A rental firm hires out spraying drones to rice growers by the day. It needs an electric multirotor that treats small paddies from about two metres above the crop, where a tractor can't go. Customers change weekly. They fly it off farm tracks, set it down hard, rinse it with a hose and throw it in a van. The firm repairs units in its own yard with hand tools, and a grounded unit earns nothing.

The drone must take the firm's 22.2 V, 16 Ah packs (up to 193 × 77 × 66 mm, 2 kg, QS8 plug), changed without tools. It is filled from a jug through a standard 50 mm canister neck. A stop on the machine and another on the transmitter must each kill the drives.

The firm orders 150 a year and wants parts and labour under 4,500 euros each. The maker is a small metalworking shop. It doesn't work carbon fibre, and 150 units can't pay for hardened steel moulds.

| Need | Target or limit |
|---|---|
| Liquid | 5 litres (5 kg) |
| Spray rate | 0.8 l/min at 3 bar |
| Swath | 4 m |
| Flight on one pack | 9 min |
| Draw in a full hover | 1,950 W |
| Peak lift | at least 1.6 × full weight |
| Mass with pack, no liquid | 9.0 kg |
| Span in flight | at most 1,650 mm |
| Stowed, on the van's rack | at most 1,000 × 550 × 550 mm |
| One motor fails | controlled descent |
| Slope it stands on | 25° |
| Full-tank hard landing | no lasting damage |
| Motor change | 15 min, hand tools |
| Cleaning | garden hose, spray residue |

The designer's answer:

**What it has to lift**

I estimate the pieces at about 9.7 kg with the pack, plus 0.6 kg of leads. With 5 kg of liquid I size for 15.3 kg, or 150 N.

**Keeping it in the air**

1. *Six rotors.* At the 1,650 mm span limit, four rotors could be 658 mm across with 1.36 m² of disc, against 1.28 m² for six. Four would hover more cheaply, but lose one and the craft falls. Eight would get only 1.13 m² and need two more drives. With six, if one fails and its opposite is throttled back, four still give 180 N against 150 N.

2. *456 mm propellers on a 1,000 mm motor circle.* Neighbouring tips clear by 44 mm. The largest six that fit the span need a 1,130 mm circle, so each arm grows by 65 mm. Folded down, the motors clear the floor by only 43 mm, so those arms would strike it.

3. *Direct-drive bought motors.* Hover takes 25 N per rotor. Ideal power is 25^1.5/√(2 × 1.2 × 0.163) = 200 W each. At an assumed 0.73 rotor efficiency that is 274 W, or 0.57 N m at 4,600 rpm, against 0.72 N m rated. At 0.62 overall the six drives draw about 1,930 W. Peak lift is 6 × 45 = 270 N. A gearbox would add wear for no gain.

**Folding arms that can't fold in flight**

4. *Fold downward.* If the arms swung sideways, each would reach about 343 mm round a body whose hinges stand 184.5 mm apart, so they would have to be stacked. Folded down, they lie beside the legs, and thrust holds them open.

5. *The stop takes the thrust.* 45 N at 315.5 mm from the pivot is 14.2 N m. Two stop screws 26 mm above the pivot carry 546 N between them and also set out the play. The latch holds only the resting arm: about 0.35 kg at 315 mm, or some 32 N at the hook. The 6 mm pivot runs in two 6 mm long bushes at 546/(2 × 36) = 7.6 MPa. A disc spring presses friction washers with 290 N, which slows a dropped arm.

6. *Arm tube 20 × 1 mm, 7075.* At the socket's mouth, 45 N × 292 mm / 270 mm³ = 49 MPa, and the motor rises 2 mm. A 16 × 1 tube has a 14 mm bore, too tight for the 14 mm motor connector that is drawn through it.

**A body that is also the dry box**

7. *Two 1.5 mm 7075 plates, 28 mm apart.* The arm's moment becomes a push and pull of 45 × 332/28 = 534 N in the plates. A single plate would carry it in bending and leave the electronics in the spray. Ribbed rails close the bay. The speed controllers lie on the lower plate, which cools them. Two dowels aim each fork; one stands in a slot, so their spacing needn't be exact.

8. *Pack on top, tank below.* The pack sits above the body under a canopy with four quarter-turn catches, a gasket and membrane vents. A pack under the tank would sit in the spray. Overall height is 489 mm.

**Carrying and spreading the liquid**

9. *A tank hung from the legs.* Rotomoulded polyethylene needs only a cheap tool; blow or injection moulding would break the cost aim. Four clamps hold it by blind inserts, so no mount pierces the wall. Its neck leans out behind the body, where a jug reaches it.

10. *Nozzles 1,012 mm apart.* They hang under the side rotors, whose wash carries the drops down. At the front feet, 217 mm from the middle, they would lie outside every disc. The open boom is 1,034 mm wide, too wide for the rack, so it folds up 55° between sprung fingers. A 210 N disc spring gives friction at its hinge, an estimated 0.6 N m.

11. *A diaphragm pump.* Two 0.4 l/min tips need 0.8 l/min; the pump gives 2 l/min at 3 bar and has a bypass.

**Standing on a bank**

12. *Skids 430 mm long on a 434 mm track.* The empty craft's centre of mass is about 370 mm up, so it tips near 30°. Legs are 16 × 1 mm tubes splayed 20° from a 2 mm gear plate. The boom's centre tube and a rear brace tie them together. With no help from these, a level stand puts 9.4 N m across the plate, or 83 MPa. The plate is 7075, like the body's, and yields at about 500 MPa; 6061 would bend for good at 276 MPa.

**Power, leads and hoses**

Hover with the pump running draws 88 A and full thrust about 240 A, which is the pack's limit. Main leads are 25 mm², with a 175 A main fuse and a 60 A fuse per arm. Stop button and transmitter each open the main switch. Phase leads lie in a loop with 65 mm to spare, of which a fold draws 26. The 8 × 6 mm hoses between tank, pump and meter bend at no less than 26 mm radius.

**Making**

- Body plates, gear plate, pod covers, pump tray: laser cut, so a changed hole needs no new tool.
- Forks, sockets, pods, brackets, rails: milled, with corner radii for the cutter in closed pockets.
- Arms, legs, skids, booms: sawn aluminium tube, drilled where screws or pins pass. The shop doesn't work carbon, and this costs mass.
- Knuckles, tees, battery tray, antenna box: printed nylon, with no mould to pay off.
- Canopy: vacuum formed, with leaning sides.
- Bought: motors, controllers, propellers, pack, pump, valve, meter, nozzles.

**Assembly and service**

1. Dowel and screw the forks to the lower plate; add rails, controllers, power board, antenna box and gear plate.
2. Build the arms aside, pin them in and draw their leads through.
3. Close the body with the loaded upper plate.
4. Fit legs and skids, then boom, tank, brace and pump; run the hoses and test with water.
5. Fit latches, motors and pod covers.
6. Fit tray and pack; calibrate without propellers.
7. Fit propellers, then canopy.

To change a motor, take off the propeller (two screws) and the pod cover (two). The motor's four screws and its plug are then in reach.

**Check against the brief**

The firm's answers on mass and on its hardest landing, the price and the changes named below hold up the release of the model that follows.

| Target | Verdict |
|---|---|
| 5 litres | met, with about 0.35 litre of air |
| 0.8 l/min at 3 bar | met by the ratings of pump and tips |
| 4 m swath | to be tested |
| 9 min | to be tested; 1,950 W × 0.15 h is 82% of 355 Wh |
| 1,950 W | to be tested; about 1,930 W for the rotors, and the pump can add 30 W, so at 1,960 W it is just missed as spraying starts; after 15 s 0.2 kg of liquid is gone, and 1,930 × (15.1/15.3)^1.5 + 30 = 1,922 W. The overall 0.62 is assumed, so the draw must be measured in a hover with a full tank; unless it proves to be within 1,950 W, mass must come off or the firm be asked to allow it |
| Lift 1.6 × | 1.8 by estimate; to be tested |
| 9.0 kg | missed: about 10.3 kg, partly because tubes and plates are aluminium, not carbon. I see no cheap way to shed 1.3 kg, so will the firm accept about 10.3 kg? |
| Span 1,650 mm | met, 1,456 mm |
| Stowed size | met, about 902 × 465 × 489 mm |
| One motor fails | thrust suffices, but at 37.5 N each of the four motors gives about 0.86 N m, above its rated 0.72; how long they bear that must be worked out, and control is to be tested |
| 25° slope | tipping: met by estimate, about 30°; sliding: to be tested on wet grass, as the skids need a grip of tan 25° = 0.47 |
| Hard landing | to be tested; the gear plate is likely to bend first, even in 7075: without help from the tubes it yields at 500/83 = 6 times the standing load. The firm must name its hardest landing, the plate's thickness must be set to suit, and the craft must be drop-tested with a full tank |
| Pack, neck, two stops | met: the tray takes 193 × 77 × 66 mm; catches, straps and QS8 plug open by hand; the neck has a 50 mm thread; either stop opens the main switch. But the button lies inside the ring of rotors, so it needs a safer place |
| Motor change in 15 min | to be tested |
| Hose and residue | to be tested; gasket, membranes and drains serve it |
| 4,500 euros | not costed, and must be priced before release; bought drives, cut sheet, sawn tube, printed nylon and the rotomoulded tank serve it |

Two more weak spots: the boom's friction may fade as the nylon settles, so the spring's force after creep must be worked out, and nothing on the arms clips the folded blades. Six loose hook-and-loop straps, to tie them to the arm tubes in the van, aren't in the model yet and must be added.

design.py (build123d, millimetres) builds the pieces and their assembly, and ends with product, the parts list, where each made piece names the folder of its shop programs. Its other words: bodies: what moves as one, the first standing still; joins: how the copies of a body hold; joints: a tree, each at 0 in the pose drawn; stops: copies that meet at the end of a range; followers: pushed along until they touch; springs: their two ends; cables: drawn only; order: each copy with the way it comes from, and how far; show: about six seconds of the product at work; limbs: a latch, tab or flap that bends as part of its piece; carries: the load of its use; yearly: how many are made in a year; spec: the ratings, loads, sizes and flows of such a product; drives: what moves each axis; tools: tool points with their payload; balances: it walks, flies, swims or balances. Part 1 of 4:

FILE: design.py
"""Six-rotor spraying drone: 5 litres, 1000 mm motor circle, arms, blades and boom that fold."""
import functools
from math import asin, cos, degrees, hypot, radians, sin, sqrt, tan

from build123d import *

# The shop has no carbon laminate: the body's plates are 1.5 mm 7075 sheet, as stiff in their plane as 2 mm of carbon, the gear plate and all tubes black aluminium

X, Y, Z = Vector(1, 0, 0), Vector(0, 1, 0), Vector(0, 0, 1)
ON = (Align.CENTER, Align.CENTER, Align.MIN)
PITCH = {3: 0.5, 4: 0.7}
CLEAR = {3: 3.4, 4: 4.5}
RUN_OUT = 2  # the tap drill goes this far past a blind thread
LEAD = 0.5  # lead-in on bores and spigots
EDGE_BREAK = 0.3  # on both sides of the three large plates
SLIP = 0.05  # play of a tube in a slit clamp
BOND = 0.2  # play of a bonded tube or plug
WASHER = {3: (7, 3.2, 0.5), 4: (9, 4.3, 0.8)}  # ISO 7089
SLIT = 2.5

# Body
ARM_COUNT, MOTOR_CIRCLE, ARM_Z = 6, 1000, 402
PLATE, GAP, APOTHEM = 1.5, 28, 152
FLOOR_Z, UPPER_Z = ARM_Z - GAP / 2, ARM_Z + GAP / 2  # floor and ceiling of the bay between the plates
LOWER_Z, DECK_Z = FLOOR_Z - PLATE, UPPER_Z + PLATE
RAIL_L, RAIL_T, RAIL_POCKET, RAIL_RIM, RAIL_RIB, RAIL_BAYS, RAIL_CORNER = 134.8, 3, 2, 2.5, 1.5, 3, 1.6
RAIL_MITRE = 180 / ARM_COUNT  # its ends lie against the forks and close the bay
RAIL_BOSS_W, RAIL_BOSS_T, RAIL_SCREW_IN, RAIL_SCREWS, RAIL_THREAD = 8, 9, 5, (-55, 55), 8
RAIL_PORT_Z, RAIL_PORT_D = 6, 12.2  # antenna lead in front, stop button behind
SPACER_D, SPACER_THREAD = 8, 10
GEAR_POSTS = [(sx * 92, sy * 78) for sx in (1, -1) for sy in (1, -1)]
TRAY_POSTS = [(sx * 22, sy * 118) for sx in (1, -1) for sy in (1, -1)]
GROMMET_AT = (-44, 118)  # in both plates, for the leads to pump, valve and meter
HATCH, HATCH_X, TRIM = (128, 100, 30), 8, (2.5, 38, 1)  # under the battery tray: the way to the power board and its plugs
DRAIN_D, DRAIN_R = 3, 88  # the gear plate screens them from the spray

# Canopy: height over its flange, apothem and corner radius of foot, crease and crown
CANOPY, CANOPY_BLEND = [(0, 140, 30), (30, 137, 28), (70, 97, 22)], 10
CANOPY_SHEET, CANOPY_WALL, CANOPY_LIP, CANOPY_TAB, CANOPY_TAB_AT, CANOPY_TAB_ROOT = 2, 1.6, 3, 15, 43, 5.5
GASKET, GASKET_ROOM = (4, 2), 1.4  # foam, squeezed by 30 percent
CANOPY_Z = DECK_Z + GASKET_ROOM
CATCH_RAILS, CATCH, CATCH_STUD, CATCH_TURN = [(30, 1), (150, -1), (210, 1), (330, -1)], (14, 7, 8), 8, 90  # a rail's angle, and the end that has the catch
VENT_X, VENT_Y, VENT, MEMBRANE = (42, -42), -126, (22, 5.5), (27, 13, 0.3)
VENT_LIP = 1  # a second pass blunts the slot's lower edge

# Antenna box
BOX_W, BOX_H, BOX_FRONT, BOX_WALL, BOX_CORNER = 46, 55, -220, 1.6, 2
BOX_L = -BOX_FRONT - APOTHEM - 0.3
BOX_SCREWS = [(0, BOX_FRONT + 4), (-19, -APOTHEM - 5), (19, -APOTHEM - 5)]
TONGUE_FLARE = 22

# Arm fold; x is measured from the stop face and z from the arm's axis
STOP_R = 178
FOLD = 90  # downward
FORK_L, FORK_W, FORK_CHEEKS, FORK_REACH, FORK_WALL, FORK_CORNER = 41, 35, (4, 3.8), 13, 6, 3.5  # cheeks: at the pivot's nut, at its head
FORK_SCREWS, FORK_THREAD = [(x, y) for x in (-35, -10) for y in (-13, 13)], 8
FORK_THROAT, FORK_POCKET, FORK_POCKET_X, FORK_WAY, CABLE_WAY = 17, (10, 30), -25, 20, 16  # the motor's socket passes through on its leads
FORK_DOWELS, DOWEL, DOWEL_HOLE = [(-16.5, y) for y in (-13, 13)], (3, 6), 3.02  # they set the arm's direction on the lower plate
DOWEL_SLOT = (4, 3.05)  # each fork's second dowel stands in a slot that points at the first, so their distance is free
RIDGE_T, RIDGE_W, RIDGE_Z = 4, 12, 19.5
PLATE_TIP = STOP_R - RIDGE_T - 0.5
PIVOT_X, PIVOT_Z, PIVOT_D, PIVOT_HEAD, PIVOT_THREAD = 6.5, -15.5, 6, (9, 6), 7.5
HINGE_FLOOR, FORK_FOOT = PIVOT_Z - PIVOT_X, PIVOT_Z - 12  # the socket's underside lands on the fork's foot when it is folded
BUSH_D, BUSH_L = 8, 6
# The pivot's head passes through its cheek. A disc spring under the nut draws head, friction washers and socket against the other cheek with 290 N:
# 0.7 N m, which brakes a falling arm and keeps a folded one down
FRICTION_WASHER, PIVOT_SPRING = (12, 6.2, 1), (12.5, 6.2, 0.5, 0.6)  # the spring as fitted; it is 0.85 high when free
STOP_GAP, STOP_SCREWS, STOP_THREAD, STOP_WAY = 0.5, [(s * 9, 10.5) for s in (1, -1)], 9.5, 4.2  # two screws set the locked arm's play out
SOCKET_L, SOCKET_W, SOCKET_HEEL, SOCKET_LIP = 30, 25, 6.5, 2
SOCKET_SEAT = STOP_GAP + SOCKET_LIP
SOCKET_CUT_X, SOCKET_CLAMP, SOCKET_KEY_X = 12.5, (23.5, -15), 8  # a cross cut up to the tube's axis frees both jaws from the hinge
LATCH_X, LATCH_Z, LATCH_T, LATCH_PIN, LATCH_BOSS, LATCH_OPEN = 17, 18.5, 6, (3, 12), 3.5, 10
LATCH_HOOK_Z, LATCH_NECK, LATCH_TOP, LATCH_TIP, LATCH_TOE_X, LATCH_HEEL_X, LATCH_HOLE = 16.6, 23.2, 25, (52, 20), 8, 31, 3.2  # the hole clears the spring pin, which swells between the ears
EAR_T, EAR_L, EAR_TOP, EAR_GAP = 2.8, 9, 23, LATCH_T + 0.4
SPRING_X, SPRING_D, SPRING_WIRE, SPRING_COILS, SPRING_FREE = 26, 4.2, 0.7, 8, 12.6  # the tail starts to move at 4 N and frees the hook at 6 N
SPRING_SEAT_D, SPRING_Z = 4.5, (12.5, 22.5)
SPRING_ROOM, SPRING_ROOM_Z = 1, 21  # under its seat, the latch's pocket is drawn out toward the tail and so swings clear of the coils

# Arm and pod; the pod's x is measured from the motor's axis
ARM_D, TUBE_WALL = 20, 1
POD_L, POD_W, POD_FLOOR, POD_TOP, POD_ROOF, POD_WALL, POD_CORNER = 46, 28, -15, 13, 3, 2, 1.5
POD_SPIGOT, POD_KEY, POD_KEY_X = (ARM_D - 2 * TUBE_WALL - BOND, 20), (3, 4), -36  # bonded and pinned in the tube, which so ends clear of the motor's screws
POD_ROOM_X, POD_ROOM_CORNER, POD_WAY, POD_GRUB_X = -17, 3.2, 14.2, -20
POD_SCREWS, POD_THREAD, POD_BOSS = [(-20, -10.8), (20, 10.8)], 6, 3.5
KEYHOLE_D, PHASE_X, PHASE_WAY, PHASE_D = 15, 15, 9, 3.5  # the motor's plug passes the eye of a keyhole, and its leads lie in the slot
PHASE_PLUG, PHASE_FLAT, PHASE_SOCKET_L = (14, 9), 5, 14  # MT60
COVER_T, LAMP_WAY = 1, (3, 5)
COVER_HOLES = {CLEAR[3]: POD_SCREWS, 5: [LAMP_WAY], 3: [(16, -1)]}  # screws, lamp leads and drain
ARM_START, ARM_END = STOP_R + SOCKET_SEAT, (MOTOR_CIRCLE - POD_L) / 2
ARM_KEYS = (SOCKET_KEY_X - SOCKET_SEAT, MOTOR_CIRCLE / 2 + POD_KEY_X - ARM_START)
KEY_HOLE = 3.1
LAMP, LAMP_ARMS = (22, 16, 15), (0, 3)

# Motor: four M3 on a 25 mm circle, propeller seat with a 4 mm pilot and two M3 12 mm apart
MOTOR_D, MOTOR_BASE, MOTOR_BELL_Z, MOTOR_H, MOTOR_SEAT_D = 56, 4, 20, 23, 20
MOTOR_SCREWS = [(12.5 * cos(radians(a)), 12.5 * sin(radians(a))) for a in (45, 135, 225, 315)]
MOTOR_THREAD, MOTOR_SHAFT, MOTOR_PILOT, MOTOR_TUBE = 6, 6, 4, 19
STATOR_D, STATOR_Z, STATOR_STACK, SLOTS, POLES, MAGNET_T = 50, 7.1, 10, 24, 28, 1.6
BEARING, BEARING_Z = (6, 15, 5), (2, 12)  # 696

# Propeller: 18 inch, folding, bought balanced with its hub
HUB_L, HUB_W, HUB_LOWER, HUB_UPPER, HUB_BLOCK, HUB_SCREW_Y = 58, 19, 3, 3, 22, 6
BLADE_PIVOT, BLADE_ROOT, BLADE_T, BLADE_FOLD = 20, 8.7, 4, 90
# Each blade pulls with 900 N at full speed. It turns between two PTFE washers that an O-ring presses, on a post whose top is seated in the bar
HUB_POST, HUB_POST_SEAT, HUB_THREAD, BLADE_HOLE, BLADE_WASHER, RING_CORD, RING_ROOM = 8, 1.5, 7.5, 8.1, (16, 9, 1.6), 3, 2.4
HUB_GAP = BLADE_T + 2 * BLADE_WASHER[2] + RING_ROOM
HUB_TOP = HUB_LOWER + HUB_GAP + HUB_POST_SEAT
BLADE_Z = HUB_LOWER + BLADE_WASHER[2] + BLADE_T / 2
# from the pivot: station, leading edge, trailing edge, thickness, thickness at the edges, pitch angle
BLADE = [(12, 9.1, -9.1, 4, 4, 0), (22, 10, -10.5, 4, 3.2, 3), (34, 11.5, -15, 4, 2, 12), (48, 13, -21, 3.8, 1.3, 20), (66, 14, -24, 3.5, 1, 21), (90, 14, -23.5, 3.1, 1, 17.5),
         (118, 12.5, -21, 2.7, 1, 14.5), (146, 10.5, -17.5, 2.3, 1, 12), (172, 8.5, -14, 2, 1, 10), (193, 6, -10.5, 1.7, 1, 8.5), (208, 1, -7, 1.3, 1, 8)]
BLADE_CAMBER = 0.04
ROTOR_ANGLES = (84, 0, 53, 0, 26, 60)

# Landing gear
SKID_D, SKID_L, TRACK, LEG_D, LEG_Y, SPLAY, LEG_TOP = 18, 430, 434, 16, 60, 20, 368
SKID_Z = SKID_D / 2
GEAR_Z, GEAR_T, GEAR_PLATE, GEAR_POST_D = 365, 2, (232, 180, 8), 12
GEAR_POST_L = LOWER_Z - GEAR_Z - GEAR_T
BRACKET_X, BRACKET_L, BRACKET_W, BRACKET_BASE, BRACKET_NOSE, BRACKET_SCREW_X = 93, 42, 25, 6, 6.5, 14
LEG_BOLTS, LEG_PLUG_L = (6, 21), 28  # down from the leg's top
FOOT_SADDLE, FOOT_COLLAR, FOOT_SPIGOT, FOOT_THREAD = 6, 11, 18, 15
INSERT_L, INSERT_BORE, INSERT_SEAT = 22, 8, 1
CAP_T, CAP_SPIGOT, CAP_BORE = 2, 10, 12
CLAMP_R, CLAMP_H, CLAMP_EAR, CLAMP_SCREW_X, CLAMP_SEAT = 10.5, 18, 23, 17, 4.5

# Tank; z is measured from the parting at its widest line
TANK_Z, TANK_WALL, TANK_CORNER, TANK_HANG = 238, 3, 13, 292
NECK_AT, NECK_WAY, NECK_BORE = (0, 138, 64), Vector(0, 1, 1).normalized(), 40  # it leans out behind the body, where a jug reaches it
NECK_D, NECK_H, NECK_THREAD = 50, 52, (10, 4)  # 50 mm canister neck, spin-welded to the tank's rear shoulder
SUMP_Y, SUMP_D, SUMP_Z, SUMP_BORE = 35, 38, -73, 16
OUTLET_TURN = 70  # the elbow under the sump is swivelled toward the strainer, so that its hose takes one easy bend
TANK_INSERT, TANK_INSERT_PROUD, TANK_INSERT_THREAD = (10, 14), 0.8, 12  # blind and moulded in, so that no mount pierces the wall
# Faces of the right half: a point on each, and the way that it looks. Back and roof are sized for 5 litres and 0.35 of air
TANK_FACES = [((0, -106, 0), (0, -1, 0.1)), ((0, -102, 44), (0, -0.42, 1)), ((0, -106, 0), (0, -1, -0.55)), ((60, -106, 0), (0.95, -1, 0.15)), ((60, -106, 0), (0.95, -1, -0.9)),
              ((0, 168, 0), (0, 1, 0.06)), (NECK_AT, NECK_WAY), ((0, 168, 0), (0, 1, -0.9)), ((64, 144, 0), (1, 1, 0.25)), ((64, 144, 0), (1, 1, -1.1)),
              ((122, 0, 0), (1, 0, -0.8)), ((97, 0, 68), (0.34, 0, 1)), ((0, 0, 96), (0, 0, 1)), ((0, 0, -62), (0.1, 0, -1))]
# Hollows that open downward, by their span in x and y and their ceiling: the grip, the notch under it, a scoop under each front shoulder and one in each flank
TANK_HOLLOWS = [((-44, 44), (-130, -92), -6), ((-17, 17), (-120, -68), -44), *(((s * x, s * 150), y, z) for s in (1, -1) for x, y, z in ((66, (-140, -40), -6), (88, (-8, 28), -8)))]
HOLLOW_BLEND, HOLLOW_DRAFT = 6, 4
BOSS_L, BOSS_RIM, BOSS_BLEND, BOSS_DRAFT = 44, 6, 2, 0.02

# Boom; the knuckle's x is measured from the leg's axis
BOOM_D, BOOM_Z, NOZZLE_X, BRACE_Z = 16, 158, 506, 135
BOOM_FOLD = 55  # up, between the fingers
SHELL_T, SHELL_H, SHELL_GAP, SHELL_TAIL, SHELL_TUBE_X = 14.5, 28, 1, 46, -14
SHELL_BOLTS = [(0, 0), (-30, 0), (15, -2)]  # the first goes through the leg, the second through the cross tube
BOOM_PIVOT, ROOT_D, ROOT_TONGUE, ROOT_NECK, ROOT_SEAT, ROOT_L = 32, 19, (12, 16), 14.5, 24, 54
ROOT_WINDOWS, ROOT_WINDOW_D = (32, 45), 6
FINGER_L, FINGER_T, FINGER_JAW, BOOM_BOLT_SEAT = 70, 6.5, 13, 13.5
FINGER_GAP = 14.4  # each finger springs 0.8 aside, and the raised boom drops into a hollow behind its crest
BOOM_SPRING = (8, 4.2, 0.4, 0.45)  # as fitted, 0.6 high when free: it keeps 210 N on the hinge while the nylon settles
END_D, END_TOP, END_FOOT, END_SEAT, END_GROOVES, END_KEY_Z = 22, 12, -33, 6, (-16, -27), -21.5
ROD_D, ROD_TOP, ROD_FOOT = 8, -13, -74
HOLDER_H, HOLDER_WALL, NOZZLE_Y, NOZZLE_D = 22, 3, -15.5, 12
HOLDER_W = NOZZLE_D + 2 * HOLDER_WALL
HOSE_D, HOSE_BORE, HOSE_BEND, HOSE_ARCH, PUSH_IN = 8, 6, 30, 28, 9
CLIP_X, GUIDE_X, CLIP_W, CLIP_WALL, CLIP_MOUTH, CLIP_EYE = 357, 490, 9, 2, 12, (-15, 9)
GUIDE_BORE, GUIDE_L, GUIDE_LEAN = 13, 6, 30  # the guide's eye is wide and short: the hose slants through it toward the nozzle
KNUCKLE_EYE, KNUCKLE_EYE_D = (-8, 21.5), 15

# Pump group
PUMP_TRAY_T, PUMP_TRAY_L, PUMP_TRAY_Y, PUMP_TRAY_LIP, PUMP_CLAMP_X = 1.5, 176, (8, 70), 10, 78
PUMP_TRAY_Z = BRACE_Z - CLAMP_R - PUMP_TRAY_T
PUMP_X, PUMP_Y, PUMP_HEAD, PUMP_MOTOR = 17, 33, (50, 42, 44), (37, 56)
DAMPER, DAMPER_STUD = (8, 6), 8  # four under the pump tray
PUMP_Z = PUMP_TRAY_Z - DAMPER[1] - PUMP_HEAD[2] / 2
PUMP_SCREWS, PUMP_THREAD = [(sx * 19, sy * 13) for sx in (1, -1) for sy in (1, -1)], 10
LEG_TIES, FRONT_TIES, LEAD_BUNDLE = (258, 190), (315, 270, 245), (3.6, 8.8)  # up the two left legs; the leads' radius, and their distance from its axis
FILTER_X, FILTER_TIE_X, METER_X, METER_W, METER_BORE_Y, VALVE_HANG = 60, 19, 8, 20, -15, 224
VALVE_BORE_Y, VALVE_L, VALVE_COIL, PLUNGER, PLUNGER_Y, PLUNGER_LIFT = -11, 44, (20, 22, 20), (7, 22), -6.5, 8

# Under the canopy and between the plates
BATTERY, TRAY_PLAY, TRAY_FLOOR, TRAY_WALL, TRAY_RIM = (77, 193, 66), 1.75, 1.5, 2, 14
TRAY_PAD = (60, 10, 2)  # foam on the tray's four walls, squeezed 0.25: the pack lifts out with some 45 N
STRAP_Y, STRAP_W, STRAP_T = (66, -66), 20, 1.2
ESC, ESC_R, ESC_SCREWS, ESC_THREAD = (25, 65, 12), 135.5, [(0, 26), (0, -26)], 6  # one behind each rail, screwed flat on the lower plate, which cools it
LEAD_CLIP_AT = (100, -10)  # outward and along the rail
BOARD_APOTHEM, BOARD_T, BOARD_POST, BOARD_SCREW_R = 56, 2, 5, 56
BOARD_Z = FLOOR_Z + BOARD_POST
PLUG_R, PLUG, PLUG_POLE, SIGNAL_AT = 48, (16, 16, 8), 3.6, (47, 17)
BATTERY_PADS, BATTERY_BORE, POLE_R, POLE_BORE = [(48, -9), (48, 9)], 7.5, 40.5, 2.7  # the pads take 25 mm2 leads to ISO 6722, up to 7.2 across their strands
LINK_AT, FEED_AT = (-29, -3), (-11, 9)
AUX_AT, AUX, AUX_T = (-77, 62), (54, 50), 1.6
AUX_HOLES = [(sx * 23, sy * 21) for sx in (1, -1) for sy in (1, -1)]
AUX_PLUGS = {"feed": (8, -19.5), "pump": (8, 19.5), "valve": (-8, 20), "controller": (-9, -20.5)}
DECK_AT, DECK, DECK_T = (-85, -21), (56, 104), 2
DECK_HOLES = [(sx * 22, sy * 46) for sx in (1, -1) for sy in (1, -1)]
GEL_MOUNT, GEL_STUD = (12, 12), 7  # 0.5 N/mm each: the 85 g deck swings at 24 Hz, and the rotors turn at 60 Hz and more
CONTROLLER, CONTROLLER_Y, RECEIVER, RECEIVER_Y = (38, 54, 15), 12, (34, 20, 11), -30
MODULE, MODULE_AT, MAIN_PLUG, MAIN_POLE, GNSS = (42, 44, 18), (104, 24), (9, 34, 16), 8, (34, 34, 11)
FUSE, FUSE_AT, UNIT_SCREWS, UNIT_THREAD = (46, 20, 16), (106, -14), [(15, 0), (-15, 0)], 8

# Nylon P-clip, as sold
P_CLIP_D, P_CLIP_W, P_CLIP_T, P_CLIP_BEND, P_CLIP_HOLE, P_CLIP_SCREW_X, P_CLIP_END = 8, 10, 1.2, 1, 4.4, 12, 17
P_CLIP_LEGS = 2 * P_CLIP_T + 0.2

# Push-in rubber grommet, as sold
GROMMET_HOLE, GROMMET_BORE, GROMMET_FLANGE, GROMMET_BARB = 10, 7, (14, 2), (11.5, 2.5)


def at(origin, z_dir=Z, x_dir=None):
    return Plane(origin=origin, z_dir=z_dir, x_dir=x_dir).location


def polar(r, angle, across=0.0):
    a = radians(angle)
    return r * cos(a) - across * sin(a), r * sin(a) + across * cos(a)


def point(frame, x=0.0, y=0.0, z=0.0):
    return [round(v, 3) for v in (frame * Pos(x, y, z)).position]


def way(frame, v):
    return [round(c, 6) for c in (frame * Pos(v)).position - frame.position]


def leg_x(z):
    return TRACK / 2 - (z - SKID_Z) * tan(radians(SPLAY))


def hole(mouth, way, d, depth, lead=0.0):
    with Locations(at(mouth, way)):
        Cylinder(d / 2, depth, align=ON, mode=Mode.SUBTRACT)
        if lead:
            Cone(d / 2 + lead, d / 2, lead, align=ON, mode=Mode.SUBTRACT)


def tapped(mouth, way, m, depth):
    """A blind thread with the tap drill's run-out."""
    hole(mouth, way, m, depth)
    hole(mouth, way, m - PITCH[m], depth + RUN_OUT)


def block(x, y, z, mode=Mode.ADD):
    with Locations(tuple((a + b) / 2 for a, b in (x, y, z))):
        Box(*(abs(b - a) for a, b in (x, y, z)), mode=mode)


def peg(foot, way, d, length):
    with Locations(at(foot, way)):
        Cylinder(d / 2, length, align=ON)


def turned(profile):
    """Revolves (radius, z) points about z."""
    with BuildSketch(Plane.XZ) as section:
        Polygon(*profile, align=None)
    revolve(section.sketch, Axis.Z)


def tube(d, length):
    Cylinder(d / 2, length, align=ON)
    Cylinder(d / 2 - TUBE_WALL, length, align=ON, mode=Mode.SUBTRACT)


def in_order(edges):
    return sorted(edges, key=lambda edge: [round(v, 2) for v in edge.center()])


def corners(sketch, test):
    return [v for v in sketch.vertices() if test(v.X, v.Y)]


# ---------------------------------------------------------------- body
ARM_ANGLES = [360 / ARM_COUNT * k for k in range(ARM_COUNT)]
RAIL_ANGLES = (30, 150, 210, 330, 270, 90)  # the last two have a port
SECTOR_ANGLES = [a + RAIL_MITRE for a in ARM_ANGLES]  # each arm is fed from behind the rail on its left
FORK_HOLES = [polar(STOP_R + x, a, y) for a in ARM_ANGLES for x, y in FORK_SCREWS]
DOWELS = [polar(STOP_R + x, a, y) for a in ARM_ANGLES for x, y in FORK_DOWELS]
DOWEL_HOLES, DOWEL_SLOTS = DOWELS[0::2], DOWELS[1::2]
RAIL_HOLES = [polar(APOTHEM - RAIL_SCREW_IN, a, t) for a in RAIL_ANGLES for t in RAIL_SCREWS]
CATCH_HOLES = [polar(APOTHEM - RAIL_SCREW_IN, a, s * RAIL_SCREWS[1]) for a, s in CATCH_RAILS]
ESC_HOLES = [polar(ESC_R + x, a, y) for a in SECTOR_ANGLES for x, y in ESC_SCREWS]
CLIP_HOLES = [polar(LEAD_CLIP_AT[0], a, LEAD_CLIP_AT[1] - P_CLIP_SCREW_X) for a in SECTOR_ANGLES]
SIGNAL_PLUGS = [(SIGNAL_AT[0], SIGNAL_AT[1] * (1 if a < 300 else -1)) for a in SECTOR_ANGLES]  # the last keeps clear of the battery's pads
BOARD_HOLES = [polar(BOARD_SCREW_R, a) for a in ARM_ANGLES if a % 180]
STRAP_SLOTS, STRAP_SLOT = [(sx * (BATTERY[0] + STRAP_T) / 2, y) for sx in (1, -1) for y in STRAP_Y], (4, STRAP_W + 4)
AUX_POSTS = [(AUX_AT[0] + x, AUX_AT[1] + y) for x, y in AUX_HOLES]
DECK_POSTS = [(DECK_AT[0] + x, DECK_AT[1] + y) for x, y in DECK_HOLES]
UNIT_HOLES = [(unit[0] + x, unit[1] + y) for unit in (FUSE_AT, MODULE_AT) for x, y in UNIT_SCREWS]
LEGS = [(1, -1), (1, 1), (-1, -1), (-1, 1)]
BRACKET_HOLES = [(sx * BRACKET_X + d * BRACKET_SCREW_X, sy * LEG_Y) for sx, sy in LEGS for d in (1, -1)]
LOWER_HOLES = {CLEAR[3]: FORK_HOLES + RAIL_HOLES + ESC_HOLES + BOARD_HOLES + BOX_SCREWS, CLEAR[4]: GEAR_POSTS + TRAY_POSTS + CLIP_HOLES,
               DRAIN_D: [polar(DRAIN_R, a) for a in ARM_ANGLES], GROMMET_HOLE: [GROMMET_AT]}
UPPER_HOLES = {CLEAR[3]: FORK_HOLES + RAIL_HOLES + AUX_POSTS + DECK_POSTS + UNIT_HOLES, CLEAR[4]: GEAR_POSTS + TRAY_POSTS, GROMMET_HOLE: [GROMMET_AT]}
GEAR_HOLES = {CLEAR[4]: GEAR_POSTS + BRACKET_HOLES}


def plate_outline(tongue):
    """A hexagon with a tab under each fork."""
    with BuildSketch() as outline:
        RegularPolygon(APOTHEM, ARM_COUNT, major_radius=False)
        for a in ARM_ANGLES:
            with Locations(Rot(0, 0, a)):
                with Locations((PLATE_TIP, 0)):
                    Rectangle(10, FORK_W, align=(Align.MIN, Align.CENTER), mode=Mode.SUBTRACT)
                    Rectangle(FORK_L, FORK_W, align=(Align.MAX, Align.CENTER))
        fillet(corners(outline, lambda x, y: hypot(x, y) < PLATE_TIP), 4)
        if tongue:
            with Locations((0, BOX_FRONT)):
                RectangleRounded(BOX_W, 2 * BOX_L, BOX_CORNER, align=(Align.CENTER, Align.MIN))
            fillet(corners(outline, lambda x, y: abs(abs(x) - BOX_W / 2) < 0.01 and abs(y + APOTHEM) < 0.01), TONGUE_FLARE)
    return outline.sketch


def drilled(holes, thickness=PLATE):
    for d, places in holes.items():
        with Locations(*places):
            Cylinder(d / 2, thickness, align=ON, mode=Mode.SUBTRACT)


def make_lower_plate():
    with BuildPart() as plate:
        extrude(plate_outline(True), PLATE)
        drilled({**LOWER_HOLES, DOWEL_HOLE: DOWEL_HOLES})
        with BuildSketch():
            for place, a in zip(DOWEL_SLOTS, ARM_ANGLES):
                with Locations(place):
                    SlotOverall(*DOWEL_SLOT, rotation=a + 90)
        extrude(amount=PLATE, mode=Mode.SUBTRACT)
    return plate.part


def make_upper_plate():
    with BuildPart() as plate:
        extrude(plate_outline(False), PLATE)
        drilled(UPPER_HOLES)
        with BuildSketch():
            with Locations((HATCH_X, 0)):
                RectangleRounded(*HATCH)
            with Locations(*STRAP_SLOTS):
                SlotOverall(STRAP_SLOT[1], STRAP_SLOT[0], rotation=90)
        extrude(amount=PLATE, mode=Mode.SUBTRACT)
    return plate.part


def make_gear_plate():
    with BuildPart() as plate:
        with BuildSketch():
            RectangleRounded(*GEAR_PLATE)
        extrude(amount=GEAR_T)
        drilled(GEAR_HOLES, GEAR_T)
    return plate.part


def make_deck():
    with BuildPart() as deck:
        with BuildSketch():
            RectangleRounded(*DECK, 5)
        extrude(amount=DECK_T)
        drilled({CLEAR[3]: DECK_HOLES}, DECK_T)
    return deck.part


def rail(ported):
    """A side wall with crossed ribs; its outer face lies at y = 0."""
    bay = (RAIL_L - RAIL_RIM) / RAIL_BAYS
    w, h = (bay - RAIL_RIM) / 2, GAP / 2 - RAIL_RIM
    rib_x, rib_z = RAIL_RIB / 2 * hypot(w, h) / h, RAIL_RIB / 2 * hypot(w, h) / w
    with BuildPart() as wall:
        with BuildSketch():
            Trapezoid(RAIL_L, RAIL_T, 90 - RAIL_MITRE, rotation=180, align=(Align.CENTER, Align.MIN))
        extrude(amount=GAP / 2, both=True)
        with BuildSketch(Plane.XZ) as pockets:
            for x in (-bay, bay) if ported else (-bay, 0, bay):
                for s in (1, -1):
                    Polygon((x, s * rib_z), (x + s * (w - rib_x), s * h), (x - s * (w - rib_x), s * h), align=None)
                    Polygon((x + s * rib_x, 0), (x + s * w, -s * (h - rib_z)), (x + s * w, s * (h - rib_z)), align=None)
            fillet(pockets.vertices(), RAIL_CORNER)
        extrude(amount=RAIL_POCKET, mode=Mode.SUBTRACT)
        for x in RAIL_SCREWS:
            block((x - RAIL_BOSS_W / 2, x + RAIL_BOSS_W / 2), (-RAIL_BOSS_T, -RAIL_T), (-GAP / 2, GAP / 2))
            for s in (1, -1):
                tapped((x, -RAIL_SCREW_IN, s * GAP / 2), -s * Z, 3, RAIL_THREAD)
        if ported:
            hole((0, 0, RAIL_PORT_Z), -Y, RAIL_PORT_D, RAIL_T)
    return wall.part


def make_side_rail():
    return rail(False)


def make_end_rail():
    return rail(True)


def make_spacer():
    with BuildPart() as spacer:
        Cylinder(SPACER_D / 2, GAP, align=ON)
        chamfer(spacer.edges().filter_by(GeomType.CIRCLE), LEAD)
        tapped((0, 0, 0), Z, 4, SPACER_THREAD)
        tapped((0, 0, GAP), -Z, 4, SPACER_THREAD)
    return spacer.part


def make_gear_post():
    with BuildPart() as post:
        Cylinder(GEAR_POST_D / 2, GEAR_POST_L, align=ON)
        chamfer(post.edges().filter_by(GeomType.CIRCLE), LEAD)
        hole((0, 0, 0), Z, CLEAR[4], GEAR_POST_L)
    return post.part


def hexagon(apothem, corner, z=0.0):
    with BuildSketch(Plane.XY.offset(z)) as section:
        RegularPolygon(apothem, 6, major_radius=False)
        fillet(section.vertices(), corner)
    return section.sketch


SKIRT, SHOULDER = (Vector(b[0] - a[0], 0, a[1] - b[1]).normalized() for a, b in zip(CANOPY, CANOPY[1:]))  # the way that each looks: outward and up


def shoulder_z(y):
    return CANOPY[1][0] + (CANOPY[1][1] + y) * SHOULDER.X / SHOULDER.Z


@functools.cache
def canopy_dome(wall=0.0):
    """The canopy's outside, or with a wall the room in it."""
    inward = [X * wall / SKIRT.X, *((a + b) * wall / (1 + a.dot(b)) for a, b in ((SKIRT, SHOULDER), (SHOULDER, Z)))]
    sections = [hexagon(apothem - v.X, corner - v.X, z - v.Z) for (z, apothem, corner), v in zip(CANOPY, inward)]
    with BuildPart() as dome:
        loft(sections, ruled=True)
        fillet([e for e in dome.edges() if e.bounding_box().size.Z < 0.01 and e.center().Z > 1], CANOPY_BLEND - wall)
    return dome.part


def canopy_flange():
    rim = CANOPY[0][1] + CANOPY_LIP
    roots = [polar(rim, a, s * CANOPY_TAB_AT + side * CANOPY_TAB / 2) for a, s in CATCH_RAILS for side in (1, -1)]
    with BuildSketch() as flange:
        add(hexagon(rim, CANOPY[0][2] + CANOPY_LIP))
        for a, s in CATCH_RAILS:
            with Locations(Rot(0, 0, a) * Pos(APOTHEM, s * CANOPY_TAB_AT)):
                RectangleRounded(2 * CANOPY_TAB, CANOPY_TAB, 3, align=(Align.MAX, Align.CENTER))
        fillet(corners(flange, lambda x, y: any(hypot(x - u, y - v) < 0.01 for u, v in roots)), CANOPY_TAB_ROOT)
    return flange.sketch


def make_canopy():
    with BuildPart() as canopy:
        add(canopy_dome())
        extrude(canopy_flange(), CANOPY_WALL)
        add(canopy_dome(CANOPY_WALL), mode=Mode.SUBTRACT)
        for z, back in ((CANOPY[1][0], 0), (shoulder_z(VENT_Y - VENT[1] / 2 - VENT_LIP) - 0.1, VENT_LIP)):
            with BuildSketch(Plane.XY.offset(z)):
                with Locations(*((x, VENT_Y - back) for x in VENT_X)):
                    SlotOverall(VENT[0] - 3 * back, VENT[1])
            extrude(amount=CANOPY[-1][0], mode=Mode.SUBTRACT)
    return canopy.part


def make_antenna_box():
    """Its front face lies at y = 0."""
    with BuildPart() as box:
        with BuildSketch():
            RectangleRounded(BOX_W, BOX_L, BOX_CORNER, align=(Align.CENTER, Align.MIN))
        extrude(amount=BOX_H)
        fillet(box.edges().group_by(Axis.Z)[-1], BOX_CORNER - 0.5)
        block((-BOX_W / 2 + BOX_WALL, BOX_W / 2 - BOX_WALL), (BOX_WALL, BOX_L - BOX_WALL), (0, BOX_H - BOX_WALL), Mode.SUBTRACT)
        for x, y in BOX_SCREWS:
            peg((x, y - BOX_FRONT, 0), Z, 7, 9.5)
            hole((x, y - BOX_FRONT, 0), Z, 2.3, 9.5)
        hole((0, BOX_L, GAP / 2 + RAIL_PORT_Z), -Y, RAIL_PORT_D, BOX_WALL)
    return box.part


def make_battery_tray():
    w, l = BATTERY[0] / 2 + TRAY_PLAY, BATTERY[1] / 2 + TRAY_PLAY
    with BuildPart() as tray:
        with BuildSketch():
            RectangleRounded(2 * (w + TRAY_WALL), 2 * (l + TRAY_WALL), 3)
        extrude(amount=TRAY_RIM)
        with BuildSketch():
            RectangleRounded(2 * TRAY_POSTS[0][0] + 14, 2 * TRAY_POSTS[0][1] + 14, 7)
        extrude(amount=TRAY_FLOOR)
        block((-w, w), (-l, l), (TRAY_FLOOR, TRAY_RIM), Mode.SUBTRACT)
        for x, y in STRAP_SLOTS:
            block((x - 5, x + 5), (y - STRAP_SLOT[1] / 2, y + STRAP_SLOT[1] / 2), (0, TRAY_RIM), Mode.SUBTRACT)
        with BuildSketch():
            with GridLocations(0, 58, 1, 3):
                RectangleRounded(46, 46, 8)
        extrude(amount=TRAY_FLOOR, mode=Mode.SUBTRACT)
        drilled({CLEAR[4]: TRAY_POSTS}, TRAY_FLOOR)
    return tray.part


def make_power_board():
    with BuildPart() as board:
        with BuildSketch():
            RegularPolygon(BOARD_APOTHEM, 6, major_radius=False)
        extrude(amount=BOARD_T)
        drilled({3.2: BOARD_HOLES, BATTERY_BORE: BATTERY_PADS, POLE_BORE: [polar(POLE_R, a, s * PLUG_POLE) for a in SECTOR_ANGLES for s in (1, -1)]}, BOARD_T)
    return board.part


def make_pump_board():
    with BuildPart() as board:
        Box(*AUX, AUX_T, align=ON)
        drilled({3.2: AUX_HOLES}, AUX_T)
    return board.part


# ---------------------------------------------------------------- arm
def make_fork():
    half, top = FORK_W / 2, GAP / 2
    with BuildPart() as fork:
        with BuildSketch() as plan:
            Rectangle(FORK_L, FORK_W, align=(Align.MAX, Align.CENTER))
            with Locations((-FORK_WALL, 0)):
                RectangleRounded(2 * FORK_L, FORK_THROAT, FORK_CORNER, align=(Align.MAX, Align.CENTER), mode=Mode.SUBTRACT)
            with Locations((FORK_POCKET_X, 0)):
                RectangleRounded(*FORK_POCKET, FORK_CORNER, mode=Mode.SUBTRACT)
        extrude(amount=top, both=True)
        block((-RIDGE_T, FORK_REACH), (-half, half), (HINGE_FLOOR, top))
        block((0, FORK_REACH), (FORK_CHEEKS[0] - half, half - FORK_CHEEKS[1]), (HINGE_FLOOR, top), Mode.SUBTRACT)
        chamfer([e for e in fork.edges().filter_by(Axis.Z).group_by(Axis.X)[-1] if abs(e.center().Y) < half - 1], LEAD)
        block((-RIDGE_T, 0), (-RIDGE_W / 2, RIDGE_W / 2), (top, RIDGE_Z))
        block((-RIDGE_T, 0), (-half, half), (FORK_FOOT, HINGE_FLOOR))
        hole((0, 0, 0), -X, FORK_WAY, FORK_WALL + FORK_CORNER, LEAD)
        hole((PIVOT_X, half, PIVOT_Z), -Y, PIVOT_D, FORK_W)
        hole((PIVOT_X, half, PIVOT_Z), -Y, PIVOT_HEAD[0], half)
        for x, y in FORK_DOWELS:
            hole((x, y, -top), Z, DOWEL[0], DOWEL[1])
        for x, y in FORK_SCREWS:
            for s in (1, -1):
                tapped((x, y, s * top), -s * Z, 3, FORK_THREAD)
    return fork.part


def make_socket():
    half, top = SOCKET_W / 2, GAP / 2
    with BuildPart() as socket:
        block((STOP_GAP, SOCKET_L), (-half, half), (HINGE_FLOOR, top))
        fillet(socket.edges().filter_by(Axis.Y).group_by(Axis.X)[0].sort_by(Axis.Z)[0], SOCKET_HEEL)
        with BuildSketch(Plane.XZ) as ear:
            with Locations((LATCH_X, top)):
                Rectangle(EAR_L, EAR_TOP - top, align=(Align.CENTER, Align.MIN))
            fillet(ear.vertices().group_by(Axis.Y)[-1], 4)
        extrude(amount=EAR_GAP / 2 + EAR_T, both=True)
        block((0, SOCKET_L), (-EAR_GAP / 2, EAR_GAP / 2), (top, EAR_TOP), Mode.SUBTRACT)
        hole((SOCKET_L, 0, 0), -X, ARM_D + SLIP, SOCKET_L - SOCKET_SEAT, LEAD)
        hole((SOCKET_L, 0, 0), -X, CABLE_WAY, SOCKET_L)
        for y, z in STOP_SCREWS:
            hole((STOP_GAP, y, z), X, 4, STOP_THREAD)
            hole((SOCKET_L, y, z), -X, STOP_WAY, SOCKET_L - STOP_GAP - STOP_THREAD)
        block((SOCKET_CUT_X, SOCKET_CUT_X + SLIT), (-half, half), (HINGE_FLOOR, 0), Mode.SUBTRACT)
        block((SOCKET_CUT_X, SOCKET_L), (-SLIT / 2, SLIT / 2), (HINGE_FLOOR, 0), Mode.SUBTRACT)
        hole((SOCKET_CLAMP[0], half, SOCKET_CLAMP[1]), -Y, 3, SOCKET_W)
        hole((SOCKET_CLAMP[0], half, SOCKET_CLAMP[1]), -Y, CLEAR[3], half)
        hole((SOCKET_KEY_X, half, 0), -Y, 3, half)
        for s in (1, -1):
            hole((PIVOT_X, s * half, PIVOT_Z), -s * Y, BUSH_D, half, LEAD)
        hole((LATCH_X, half, LATCH_Z), -Y, LATCH_PIN[0], SOCKET_W)
        hole((SPRING_X, 0, top), -Z, SPRING_SEAT_D, top - SPRING_Z[0])
    return socket.part


def make_latch():
    """Drawn in the fork's coordinates. The hook lies behind the ridge; toe and heel land on the socket and limit its swing."""
    hook, throat, belly, floor = -RIDGE_T - 0.05, RIDGE_Z + 0.3, LATCH_Z - LATCH_BOSS, GAP / 2
    heel_z = LATCH_Z + ((LATCH_HEEL_X - LATCH_X) * sin(radians(LATCH_OPEN)) - (LATCH_Z - floor)) / cos(radians(LATCH_OPEN))
    heel_from = LATCH_HEEL_X - (heel_z - belly) / tan(radians(LATCH_OPEN))
    tip_x, tip_z = LATCH_TIP
    with BuildPart() as latch:
        with BuildSketch(Plane.XZ) as side:
            Polygon((hook, RIDGE_Z), (hook, LATCH_HOOK_Z), (hook - 1.5, LATCH_HOOK_Z), (hook - 6, RIDGE_Z + 0.5), (hook - 3, LATCH_NECK), (LATCH_X, LATCH_NECK), (SPRING_X - 4, LATCH_TOP), (SPRING_X + 4, LATCH_TOP),
                    (tip_x - 13, tip_z - 1.5), (tip_x - 0.5, tip_z), (tip_x, tip_z - 2.5), (tip_x - 13, tip_z - 4.5), (LATCH_HEEL_X, heel_z), (heel_from, belly), (LATCH_X - 2, belly),
                    (LATCH_TOE_X + 2, floor), (LATCH_TOE_X, floor), (LATCH_TOE_X - 5, throat), (hook + 1.1, throat), align=None)
            fillet(corners(side, lambda x, z: abs(x - tip_x + 13) < 0.01 or z > LATCH_NECK - 0.01 and x > 0), 6)
            fillet(corners(side, lambda x, z: abs(x - LATCH_TOE_X + 5) < 0.01), 3)
            with Locations((hook + 1.1, RIDGE_Z)):  # clears the ridge's corner
                Circle(1.1, mode=Mode.SUBTRACT)
        extrude(amount=LATCH_T / 2, both=True)
        hole((LATCH_X, LATCH_T / 2, LATCH_Z), -Y, LATCH_HOLE, LATCH_T)
        hole((SPRING_X, 0, belly), Z, SPRING_SEAT_D, SPRING_Z[1] - belly)
        with BuildSketch(Plane.XY.offset(belly)):
            SlotCenterPoint((SPRING_X + SPRING_ROOM / 2, 0), (SPRING_X, 0), SPRING_SEAT_D)
        extrude(amount=SPRING_ROOM_Z - belly, mode=Mode.SUBTRACT)
    return latch.part


def make_latch_spring():
    with BuildPart() as spring:
        Cylinder(SPRING_D / 2, SPRING_Z[1] - SPRING_Z[0], align=ON)
        hole((0, 0, 0), Z, SPRING_D - 2 * SPRING_WIRE, SPRING_Z[1] - SPRING_Z[0])
    return spring.part


PIVOT_SHANK = SOCKET_W + 2 * FRICTION_WASHER[2] + FORK_CHEEKS[0] + 0.3  # it ends within the disc spring, so that the nut sets the friction
PIVOT_END = -PIVOT_SHANK - PIVOT_THREAD
PIVOT_PROFILE = [(1.5, PIVOT_END), (2, PIVOT_END + LEAD), (2, -PIVOT_SHANK - 1.5), (1.5, -PIVOT_SHANK - 1.5), (1.5, -PIVOT_SHANK), (PIVOT_D / 2 - 0.32, -PIVOT_SHANK), (PIVOT_D / 2 - 0.02, -PIVOT_SHANK + 0.3),
                 (PIVOT_D / 2 - 0.02, 0), (PIVOT_HEAD[0] / 2 - 0.32, 0), (PIVOT_HEAD[0] / 2 - 0.02, 0.3), (PIVOT_HEAD[0] / 2 - 0.02, PIVOT_HEAD[1] - LEAD), (PIVOT_HEAD[0] / 2 - 0.02 - LEAD, PIVOT_HEAD[1])]
PIVOT_SLOT = (1, 1)


def make_pivot():
    with BuildPart() as pivot:
        turned([(0, PIVOT_PROFILE[0][1]), *PIVOT_PROFILE, (0, PIVOT_HEAD[1])])
        block((-PIVOT_D, PIVOT_D), (-PIVOT_SLOT[0] / 2, PIVOT_SLOT[0] / 2), (PIVOT_HEAD[1] - PIVOT_SLOT[1], PIVOT_HEAD[1]), Mode.SUBTRACT)
    return pivot.part


def make_arm_tube():
    with BuildPart() as arm:
        tube(ARM_D, ARM_END - ARM_START)
        hole((0, 0, ARM_KEYS[0]), Y, KEY_HOLE, ARM_D)
        hole((0, 0, ARM_KEYS[1]), X, KEY_HOLE, ARM_D)
    return arm.part


def make_pod():
    end, half, roof = POD_L / 2, POD_W / 2, POD_TOP - POD_ROOF
    with BuildPart() as pod:
        with BuildSketch(Plane.XY.offset(POD_FLOOR)):
            RectangleRounded(POD_L, POD_W, POD_CORNER)
        extrude(amount=POD_TOP - POD_FLOOR)
        with BuildSketch(Plane.XY.offset(POD_FLOOR)) as room:
            with Locations((POD_ROOM_X, 0)):
                Rectangle(end - POD_WALL - POD_ROOM_X, POD_W - 2 * POD_WALL, align=(Align.MIN, Align.CENTER))
            with Locations((POD_SCREWS[1][0] - POD_BOSS, POD_SCREWS[1][1] - POD_BOSS)):
                Rectangle(10, 10, align=(Align.MIN, Align.MIN), mode=Mode.SUBTRACT)
            fillet(corners(room, lambda x, y: not (abs(x - POD_SCREWS[1][0] + POD_BOSS) < 0.01 and y < half - POD_WALL - 0.01)), POD_ROOM_CORNER)
        extrude(amount=roof - POD_FLOOR, mode=Mode.SUBTRACT)
        peg((-end, 0, 0), -X, *POD_SPIGOT)
        chamfer(pod.edges().group_by(Axis.X)[0], LEAD)
        hole((-end - POD_SPIGOT[1], 0, 0), X, POD_WAY, end + POD_SPIGOT[1] + POD_ROOM_X, LEAD)
        for x in (POD_KEY_X, POD_GRUB_X):
            hole((x, 0, POD_FLOOR), Z, 3, -POD_FLOOR)
        with BuildSketch(Plane.XY.offset(roof)):
            Circle(KEYHOLE_D / 2)
            SlotCenterPoint((PHASE_X / 2, 0), (PHASE_X, 0), PHASE_WAY)
            with Locations(*MOTOR_SCREWS):
                Circle(CLEAR[3] / 2)
        extrude(amount=POD_ROOF, mode=Mode.SUBTRACT)
        for x, y in POD_SCREWS:
            tapped((x, y, POD_FLOOR), Z, 3, POD_THREAD)
    return pod.part


def make_pod_cover():
    with BuildPart() as cover:
        with BuildSketch():
            RectangleRounded(POD_L, POD_W, POD_CORNER)
        extrude(amount=COVER_T)
        drilled(COVER_HOLES, COVER_T)
    return cover.part


# ---------------------------------------------------------------- propeller, bought
HUB_SCREWS, BLADE_SCREWS = [(0, HUB_SCREW_Y), (0, -HUB_SCREW_Y)], [(BLADE_PIVOT, 0), (-BLADE_PIVOT, 0)]


def make_hub():
    with BuildPart() as hub:
        with BuildSketch():
            SlotOverall(HUB_L, HUB_W)
        extrude(amount=HUB_LOWER)
        Box(HUB_BLOCK, HUB_W, HUB_LOWER + HUB_GAP, align=ON)
        drilled({CLEAR[3]: HUB_SCREWS, MOTOR_PILOT: [(0, 0)]}, HUB_LOWER + HUB_GAP)
        for x, y in BLADE_SCREWS:
            peg((x, y, HUB_LOWER), Z, HUB_POST, HUB_GAP + HUB_POST_SEAT)
            hole((x, y, HUB_TOP), -Z, 3, HUB_THREAD)
        roots = hub.edges().filter_by(GeomType.CIRCLE).filter_by(lambda e: abs(e.radius - HUB_POST / 2) < 0.01).group_by(Axis.Z)[0]
        fillet(roots, (BLADE_WASHER[1] - HUB_POST) / 2)
    return hub.part


def make_hub_bar():
    with BuildPart() as bar:
        with BuildSketch():
            SlotOverall(HUB_L, HUB_W)
        extrude(amount=HUB_UPPER)
        drilled({CLEAR[3]: HUB_SCREWS + BLADE_SCREWS}, HUB_UPPER)
        drilled({HUB_POST + 0.02: BLADE_SCREWS}, HUB_POST_SEAT)
    return bar.part


def aerofoil(x, lead, trail, thick, edge, pitch):
    """Points of the upper and lower skin, from the leading edge back."""
    upper, lower = [], []
    for u in (0, 0.06, 0.16, 0.3, 0.5, 0.75, 1):
        y = lead + (trail - lead) * u
        middle = y * tan(radians(pitch)) + BLADE_CAMBER * (lead - trail) * (1 - edge / thick) * 4 * u * (1 - u)
        half = (edge + (thick - edge) * 2.6 * sqrt(u) * (1 - u)) / 2
        upper.append((x, y, middle + half))
        lower.append((x, y, middle - half))
    return upper, lower


@functools.cache
def blade():
    sections = []
    for row in BLADE:
        upper, lower = aerofoil(*row)
        skins = [Edge.make_spline(points, parameters=list(range(len(points)))) for points in (upper, lower[::-1])]
        sections.append(Face(Wire([skins[0], Edge.make_line(upper[-1], lower[-1]), skins[1], Edge.make_line(lower[0], upper[0])])))
    neck, half = BLADE[0][:2]
    with BuildPart() as body:
        loft(sections)
        with BuildSketch():
            with BuildLine():
                Polyline((0, BLADE_ROOT), (neck, half), (neck, -half), (0, -BLADE_ROOT))
                ThreePointArc((0, -BLADE_ROOT), (-BLADE_ROOT, 0), (0, BLADE_ROOT))
            make_face()
            Circle(BLADE_HOLE / 2, mode=Mode.SUBTRACT)
        extrude(amount=BLADE_T / 2, both=True)
    return body.part


def make_anticlockwise_blade():
    return blade()


def make_clockwise_blade():
    return mirror(blade(), Plane.XZ)


# ---------------------------------------------------------------- landing gear
LEG_L, PLUG_D, SKID_PLUG_D = LEG_TOP - FOOT_COLLAR, LEG_D - 2 * TUBE_WALL - BOND, SKID_D - 2 * TUBE_WALL - BOND

BRACKET_BOLTS = [(TRACK / 2 - (LEG_TOP - s) * sin(radians(SPLAY)) - BRACKET_X, SKID_Z + (LEG_TOP - s) * cos(radians(SPLAY)) - GEAR_Z) for s in LEG_BOLTS]


def make_leg_bracket():
    with BuildPart() as bracket:
        with BuildSketch(Plane.XZ) as side:
            with Locations(BRACKET_BOLTS[1]):
                Circle(BRACKET_NOSE)
            nose = [(BRACKET_BOLTS[1][0] + x, BRACKET_BOLTS[1][1] + z) for x, z in (polar(BRACKET_NOSE, 220), polar(BRACKET_NOSE, -22))]
            Polygon((BRACKET_L / 2, 0), (-BRACKET_L / 2, 0), (-BRACKET_L / 2, -BRACKET_BASE), *nose, (BRACKET_L / 2, -BRACKET_BASE), align=None)
        extrude(amount=BRACKET_W / 2, both=True)
        block((-BRACKET_L, BRACKET_L), (-LEG_D / 2 - SLIP, LEG_D / 2 + SLIP), (-BRACKET_L, -BRACKET_BASE), Mode.SUBTRACT)
        for x, z in BRACKET_BOLTS:
            hole((x, BRACKET_W / 2, z), -Y, 3.2, BRACKET_W)
        for s in (1, -1):
            hole((s * BRACKET_SCREW_X, 0, 0), -Z, 4, BRACKET_BASE)
    return bracket.part


def leg_tube(cross_z):
    """Drilled for its bracket, and for the bolt that sets the height of the cross tube."""
    with BuildPart() as leg:
        tube(LEG_D, LEG_L)
        for s in leg_holes(cross_z):
            hole((0, LEG_D / 2, s), -Y, 3.2, LEG_D)
    return leg.part


def leg_holes(cross_z):
    return [LEG_L - s for s in LEG_BOLTS] + [(cross_z - SKID_Z) / cos(radians(SPLAY)) - FOOT_COLLAR]


def make_leg():
    return leg_tube(BOOM_Z)


def make_rear_leg():
    return leg_tube(BRACE_Z)


def make_leg_plug():  # keeps the bolts from crushing the tube
    with BuildPart() as plug:
        Cylinder(PLUG_D / 2, LEG_PLUG_L, align=ON)
        chamfer(plug.edges().filter_by(GeomType.CIRCLE), LEAD)
        for s in LEG_BOLTS:
            hole((0, LEG_D / 2, LEG_PLUG_L - s), -Y, 3.2, LEG_D)
    return plug.part


FOOT_PROFILE = [(SKID_D / 2, FOOT_SADDLE), (SKID_D / 2, FOOT_COLLAR), (PLUG_D / 2, FOOT_COLLAR), (PLUG_D / 2, FOOT_COLLAR + FOOT_SPIGOT - LEAD), (PLUG_D / 2 - LEAD, FOOT_COLLAR + FOOT_SPIGOT)]


def make_foot():
    """Its origin lies on the skid's axis."""
    with BuildPart() as foot:
        turned([(0, FOOT_SADDLE), *FOOT_PROFILE, (0, FOOT_COLLAR + FOOT_SPIGOT)])
        tapped((0, 0, FOOT_SADDLE), Z, 4, FOOT_THREAD)
        hole((0, SKID_D, 0), -Y, SKID_D, 2 * SKID_D)
    return foot.part


def make_skid():
    with BuildPart() as skid:
        tube(SKID_D, SKID_L)
        for s in (1, -1):
            hole((0, 0, SKID_L / 2 + s * LEG_Y), X, CLEAR[4], SKID_D)
            hole((0, 0, SKID_L / 2 + s * LEG_Y), -X, INSERT_BORE, SKID_D)
    return skid.part


def make_skid_insert():
    with BuildPart() as insert:
        Cylinder(SKID_PLUG_D / 2, INSERT_L)
        chamfer(insert.edges().filter_by(GeomType.CIRCLE), LEAD)
        hole((-INSERT_SEAT, 0, 0), X, CLEAR[4], SKID_D)
        hole((-INSERT_SEAT, 0, 0), -X, INSERT_BORE, SKID_D)
    return insert.part


CAP_PROFILE = [(SKID_PLUG_D / 2 - LEAD, -CAP_SPIGOT), (SKID_PLUG_D / 2, LEAD - CAP_SPIGOT), (SKID_PLUG_D / 2, 0), (SKID_D / 2, 0), (SKID_D / 2, CAP_T - LEAD), (SKID_D / 2 - LEAD, CAP_T)]


def make_skid_cap():
    with BuildPart() as cap:
        turned([(0, -CAP_SPIGOT), *CAP_PROFILE, (0, CAP_T)])
        hole((0, 0, -CAP_SPIGOT), Z, CAP_BORE, CAP_SPIGOT - 1)
    return cap.part


def make_tube_clamp():
    """One screw draws the slit shut and holds the load against the flat back."""
    with BuildPart() as clamp:
        with BuildSketch() as plan:
            Circle(CLAMP_R)
            with Locations((0, -CLAMP_R)):
                Rectangle(CLAMP_EAR, CLAMP_R + CLAMP_SEAT, align=(Align.MIN, Align.MIN))
            fillet(corners(plan, lambda x, y: abs(y - CLAMP_SEAT) < 0.01 and x < CLAMP_R), 4.2)
        extrude(amount=CLAMP_H / 2, both=True)
        hole((0, 0, CLAMP_H / 2), -Z, LEG_D + SLIP, CLAMP_H, LEAD)
        block((0, CLAMP_EAR), (-SLIT / 2, SLIT / 2), (-CLAMP_H, CLAMP_H), Mode.SUBTRACT)
        hole((CLAMP_SCREW_X, CLAMP_SEAT, 0), -Y, CLEAR[4], CLAMP_SEAT + CLAMP_R)
    return clamp.part


# ---------------------------------------------------------------- tank
LEG_FRAMES = [Pos(sx * TRACK / 2, sy * LEG_Y, SKID_Z) * Rot(0, 0, 90 - 90 * sx) * Rot(0, -SPLAY, 0) for sx, sy in LEGS]
TANK_CLAMPS = [leg * at((0, 0, TANK_HANG), sx * sy * Z, -sx * sy * Y) for leg, (sx, sy) in zip(LEG_FRAMES, LEGS)]
TANK_INSERTS = [clamp * at((CLAMP_SCREW_X, -CLAMP_R - TANK_INSERT_PROUD, 0), Y) for clamp in TANK_CLAMPS]
TANK_MOUNTS = [(insert.position - TANK_Z * Z, -Plane(insert).z_dir) for insert in TANK_INSERTS]


def tank_sump(wall):
    """A drafted drum with a rounded rim."""
    r = SUMP_D / 2 - wall
    with BuildPart() as boss:
        turned([(0, -wall), (r, -wall), (r + BOSS_DRAFT * BOSS_L, -BOSS_L), (0, -BOSS_L)])
        fillet(boss.edges().filter_by(GeomType.CIRCLE).sort_by(Axis.Z)[-1], BOSS_RIM - wall)
    return at((0, SUMP_Y, SUMP_Z), -Z) * boss.part


def tank_hollow(x, y, ceiling, wall):
    with BuildPart() as core:
        with BuildSketch(Plane.XY.offset(ceiling - HOLLOW_BLEND)):
            with Locations((sum(x) / 2, sum(y) / 2)):
                Rectangle(*(abs(b - a) - 2 * HOLLOW_BLEND for a, b in (x, y)))
        extrude(amount=SUMP_Z, taper=-HOLLOW_DRAFT)
    return offset(core.part, HOLLOW_BLEND + wall)


def make_tank_insert():
    """Its origin lies in the tank's outer face."""
    (d, length), proud = TANK_INSERT, TANK_INSERT_PROUD
    with BuildPart() as insert:
        peg((0, 0, proud), -Z, d, length)
        hole((0, 0, proud), -Z, 4, TANK_INSERT_THREAD)
    return insert.part


@functools.cache
def tank_body(wall=0.0):
    """The tank's outside, or with a wall the room in it. Its flanks lean with the legs."""
    with BuildPart() as core:
        Box(400, 400, 400)
        for spot, normal in [*TANK_FACES, (TANK_MOUNTS[0][0], -TANK_MOUNTS[0][1])]:
            for s in (1, -1) if Vector(normal).X else (1,):
                p, n = Vector(spot), Vector(normal).normalized()
                p, n = Vector(s * p.X, p.Y, p.Z), Vector(s * n.X, n.Y, n.Z)
                split(bisect_by=Plane(p - n * TANK_CORNER, z_dir=n), keep=Keep.BOTTOM)
    rounded, sump, hollows = offset(core.part, TANK_CORNER - wall), tank_sump(wall), [tank_hollow(*row, wall) for row in TANK_HOLLOWS]
    with BuildPart() as body:
        add(rounded)
        for hollow in hollows:
            add(hollow, mode=Mode.SUBTRACT)
            fillet(in_order(body.edges(Select.NEW)), HOLLOW_BLEND - wall)
        add(sump)
        fillet(in_order(body.edges(Select.NEW)), BOSS_BLEND + wall)
    return body.part


def insert_boss():
    """The wall that builds up round an insert."""
    with BuildPart() as boss:
        peg((0, 0, TANK_WALL / 2), Z, TANK_INSERT[0] + 2 * TANK_WALL, TANK_INSERT[1] - TANK_INSERT_PROUD + TANK_WALL / 2)
        fillet(boss.edges().sort_by(Axis.Z)[-1], TANK_WALL)
    return boss.part


def make_tank():
    outside, room, boss = tank_body(), tank_body(TANK_WALL), insert_boss()
    with BuildPart() as tank:
        add(outside)
        add(room, mode=Mode.SUBTRACT)
        hole(NECK_AT, -NECK_WAY, NECK_BORE, 2 * TANK_WALL)
        hole((0, SUMP_Y, SUMP_Z), Z, SUMP_BORE, 2 * TANK_WALL)
        for mouth, way in TANK_MOUNTS:
            add(at(mouth, way) * boss)
            hole(mouth - way * TANK_INSERT_PROUD, way, *TANK_INSERT)
    return tank.part


# ---------------------------------------------------------------- boom and brace
BOOM_X, BRACE_X = leg_x(BOOM_Z), leg_x(BRACE_Z)
BOOM_HINGE_X = BOOM_X + BOOM_PIVOT
BOOM_L, CENTRE_L, BRACE_L = round(NOZZLE_X + END_SEAT - BOOM_HINGE_X - ROOT_SEAT), round(2 * (BOOM_X + SHELL_TUBE_X)), round(2 * (BRACE_X + SHELL_TUBE_X))
END_X = BOOM_HINGE_X + ROOT_SEAT + BOOM_L - END_SEAT


def shell(reach, corner):
    """Half of a clamp that joins a cross tube to a leg; it lies on the -y side of both."""
    with BuildSketch(Plane.XZ.offset(SHELL_GAP / 2)) as side:
        with Locations((-SHELL_TAIL, 0)):
            Rectangle(SHELL_TAIL + reach + SHELL_H / 2, SHELL_H, align=(Align.MIN, Align.CENTER))
        fillet(corners(side, lambda x, z: x < 0), 3)
        fillet(corners(side, lambda x, z: x > 0), corner)
    extrude(side.sketch, SHELL_T - SHELL_GAP / 2)
    up = Vector(-sin(radians(SPLAY)), 0, cos(radians(SPLAY)))
    hole(up * -SHELL_H, up, LEG_D, 2 * SHELL_H)
    hole((SHELL_TUBE_X + LEAD, 0, 0), -X, BOOM_D, SHELL_TAIL)
    for x, z in SHELL_BOLTS:
        hole((x, 0, z), -Y, 3.2, SHELL_T)
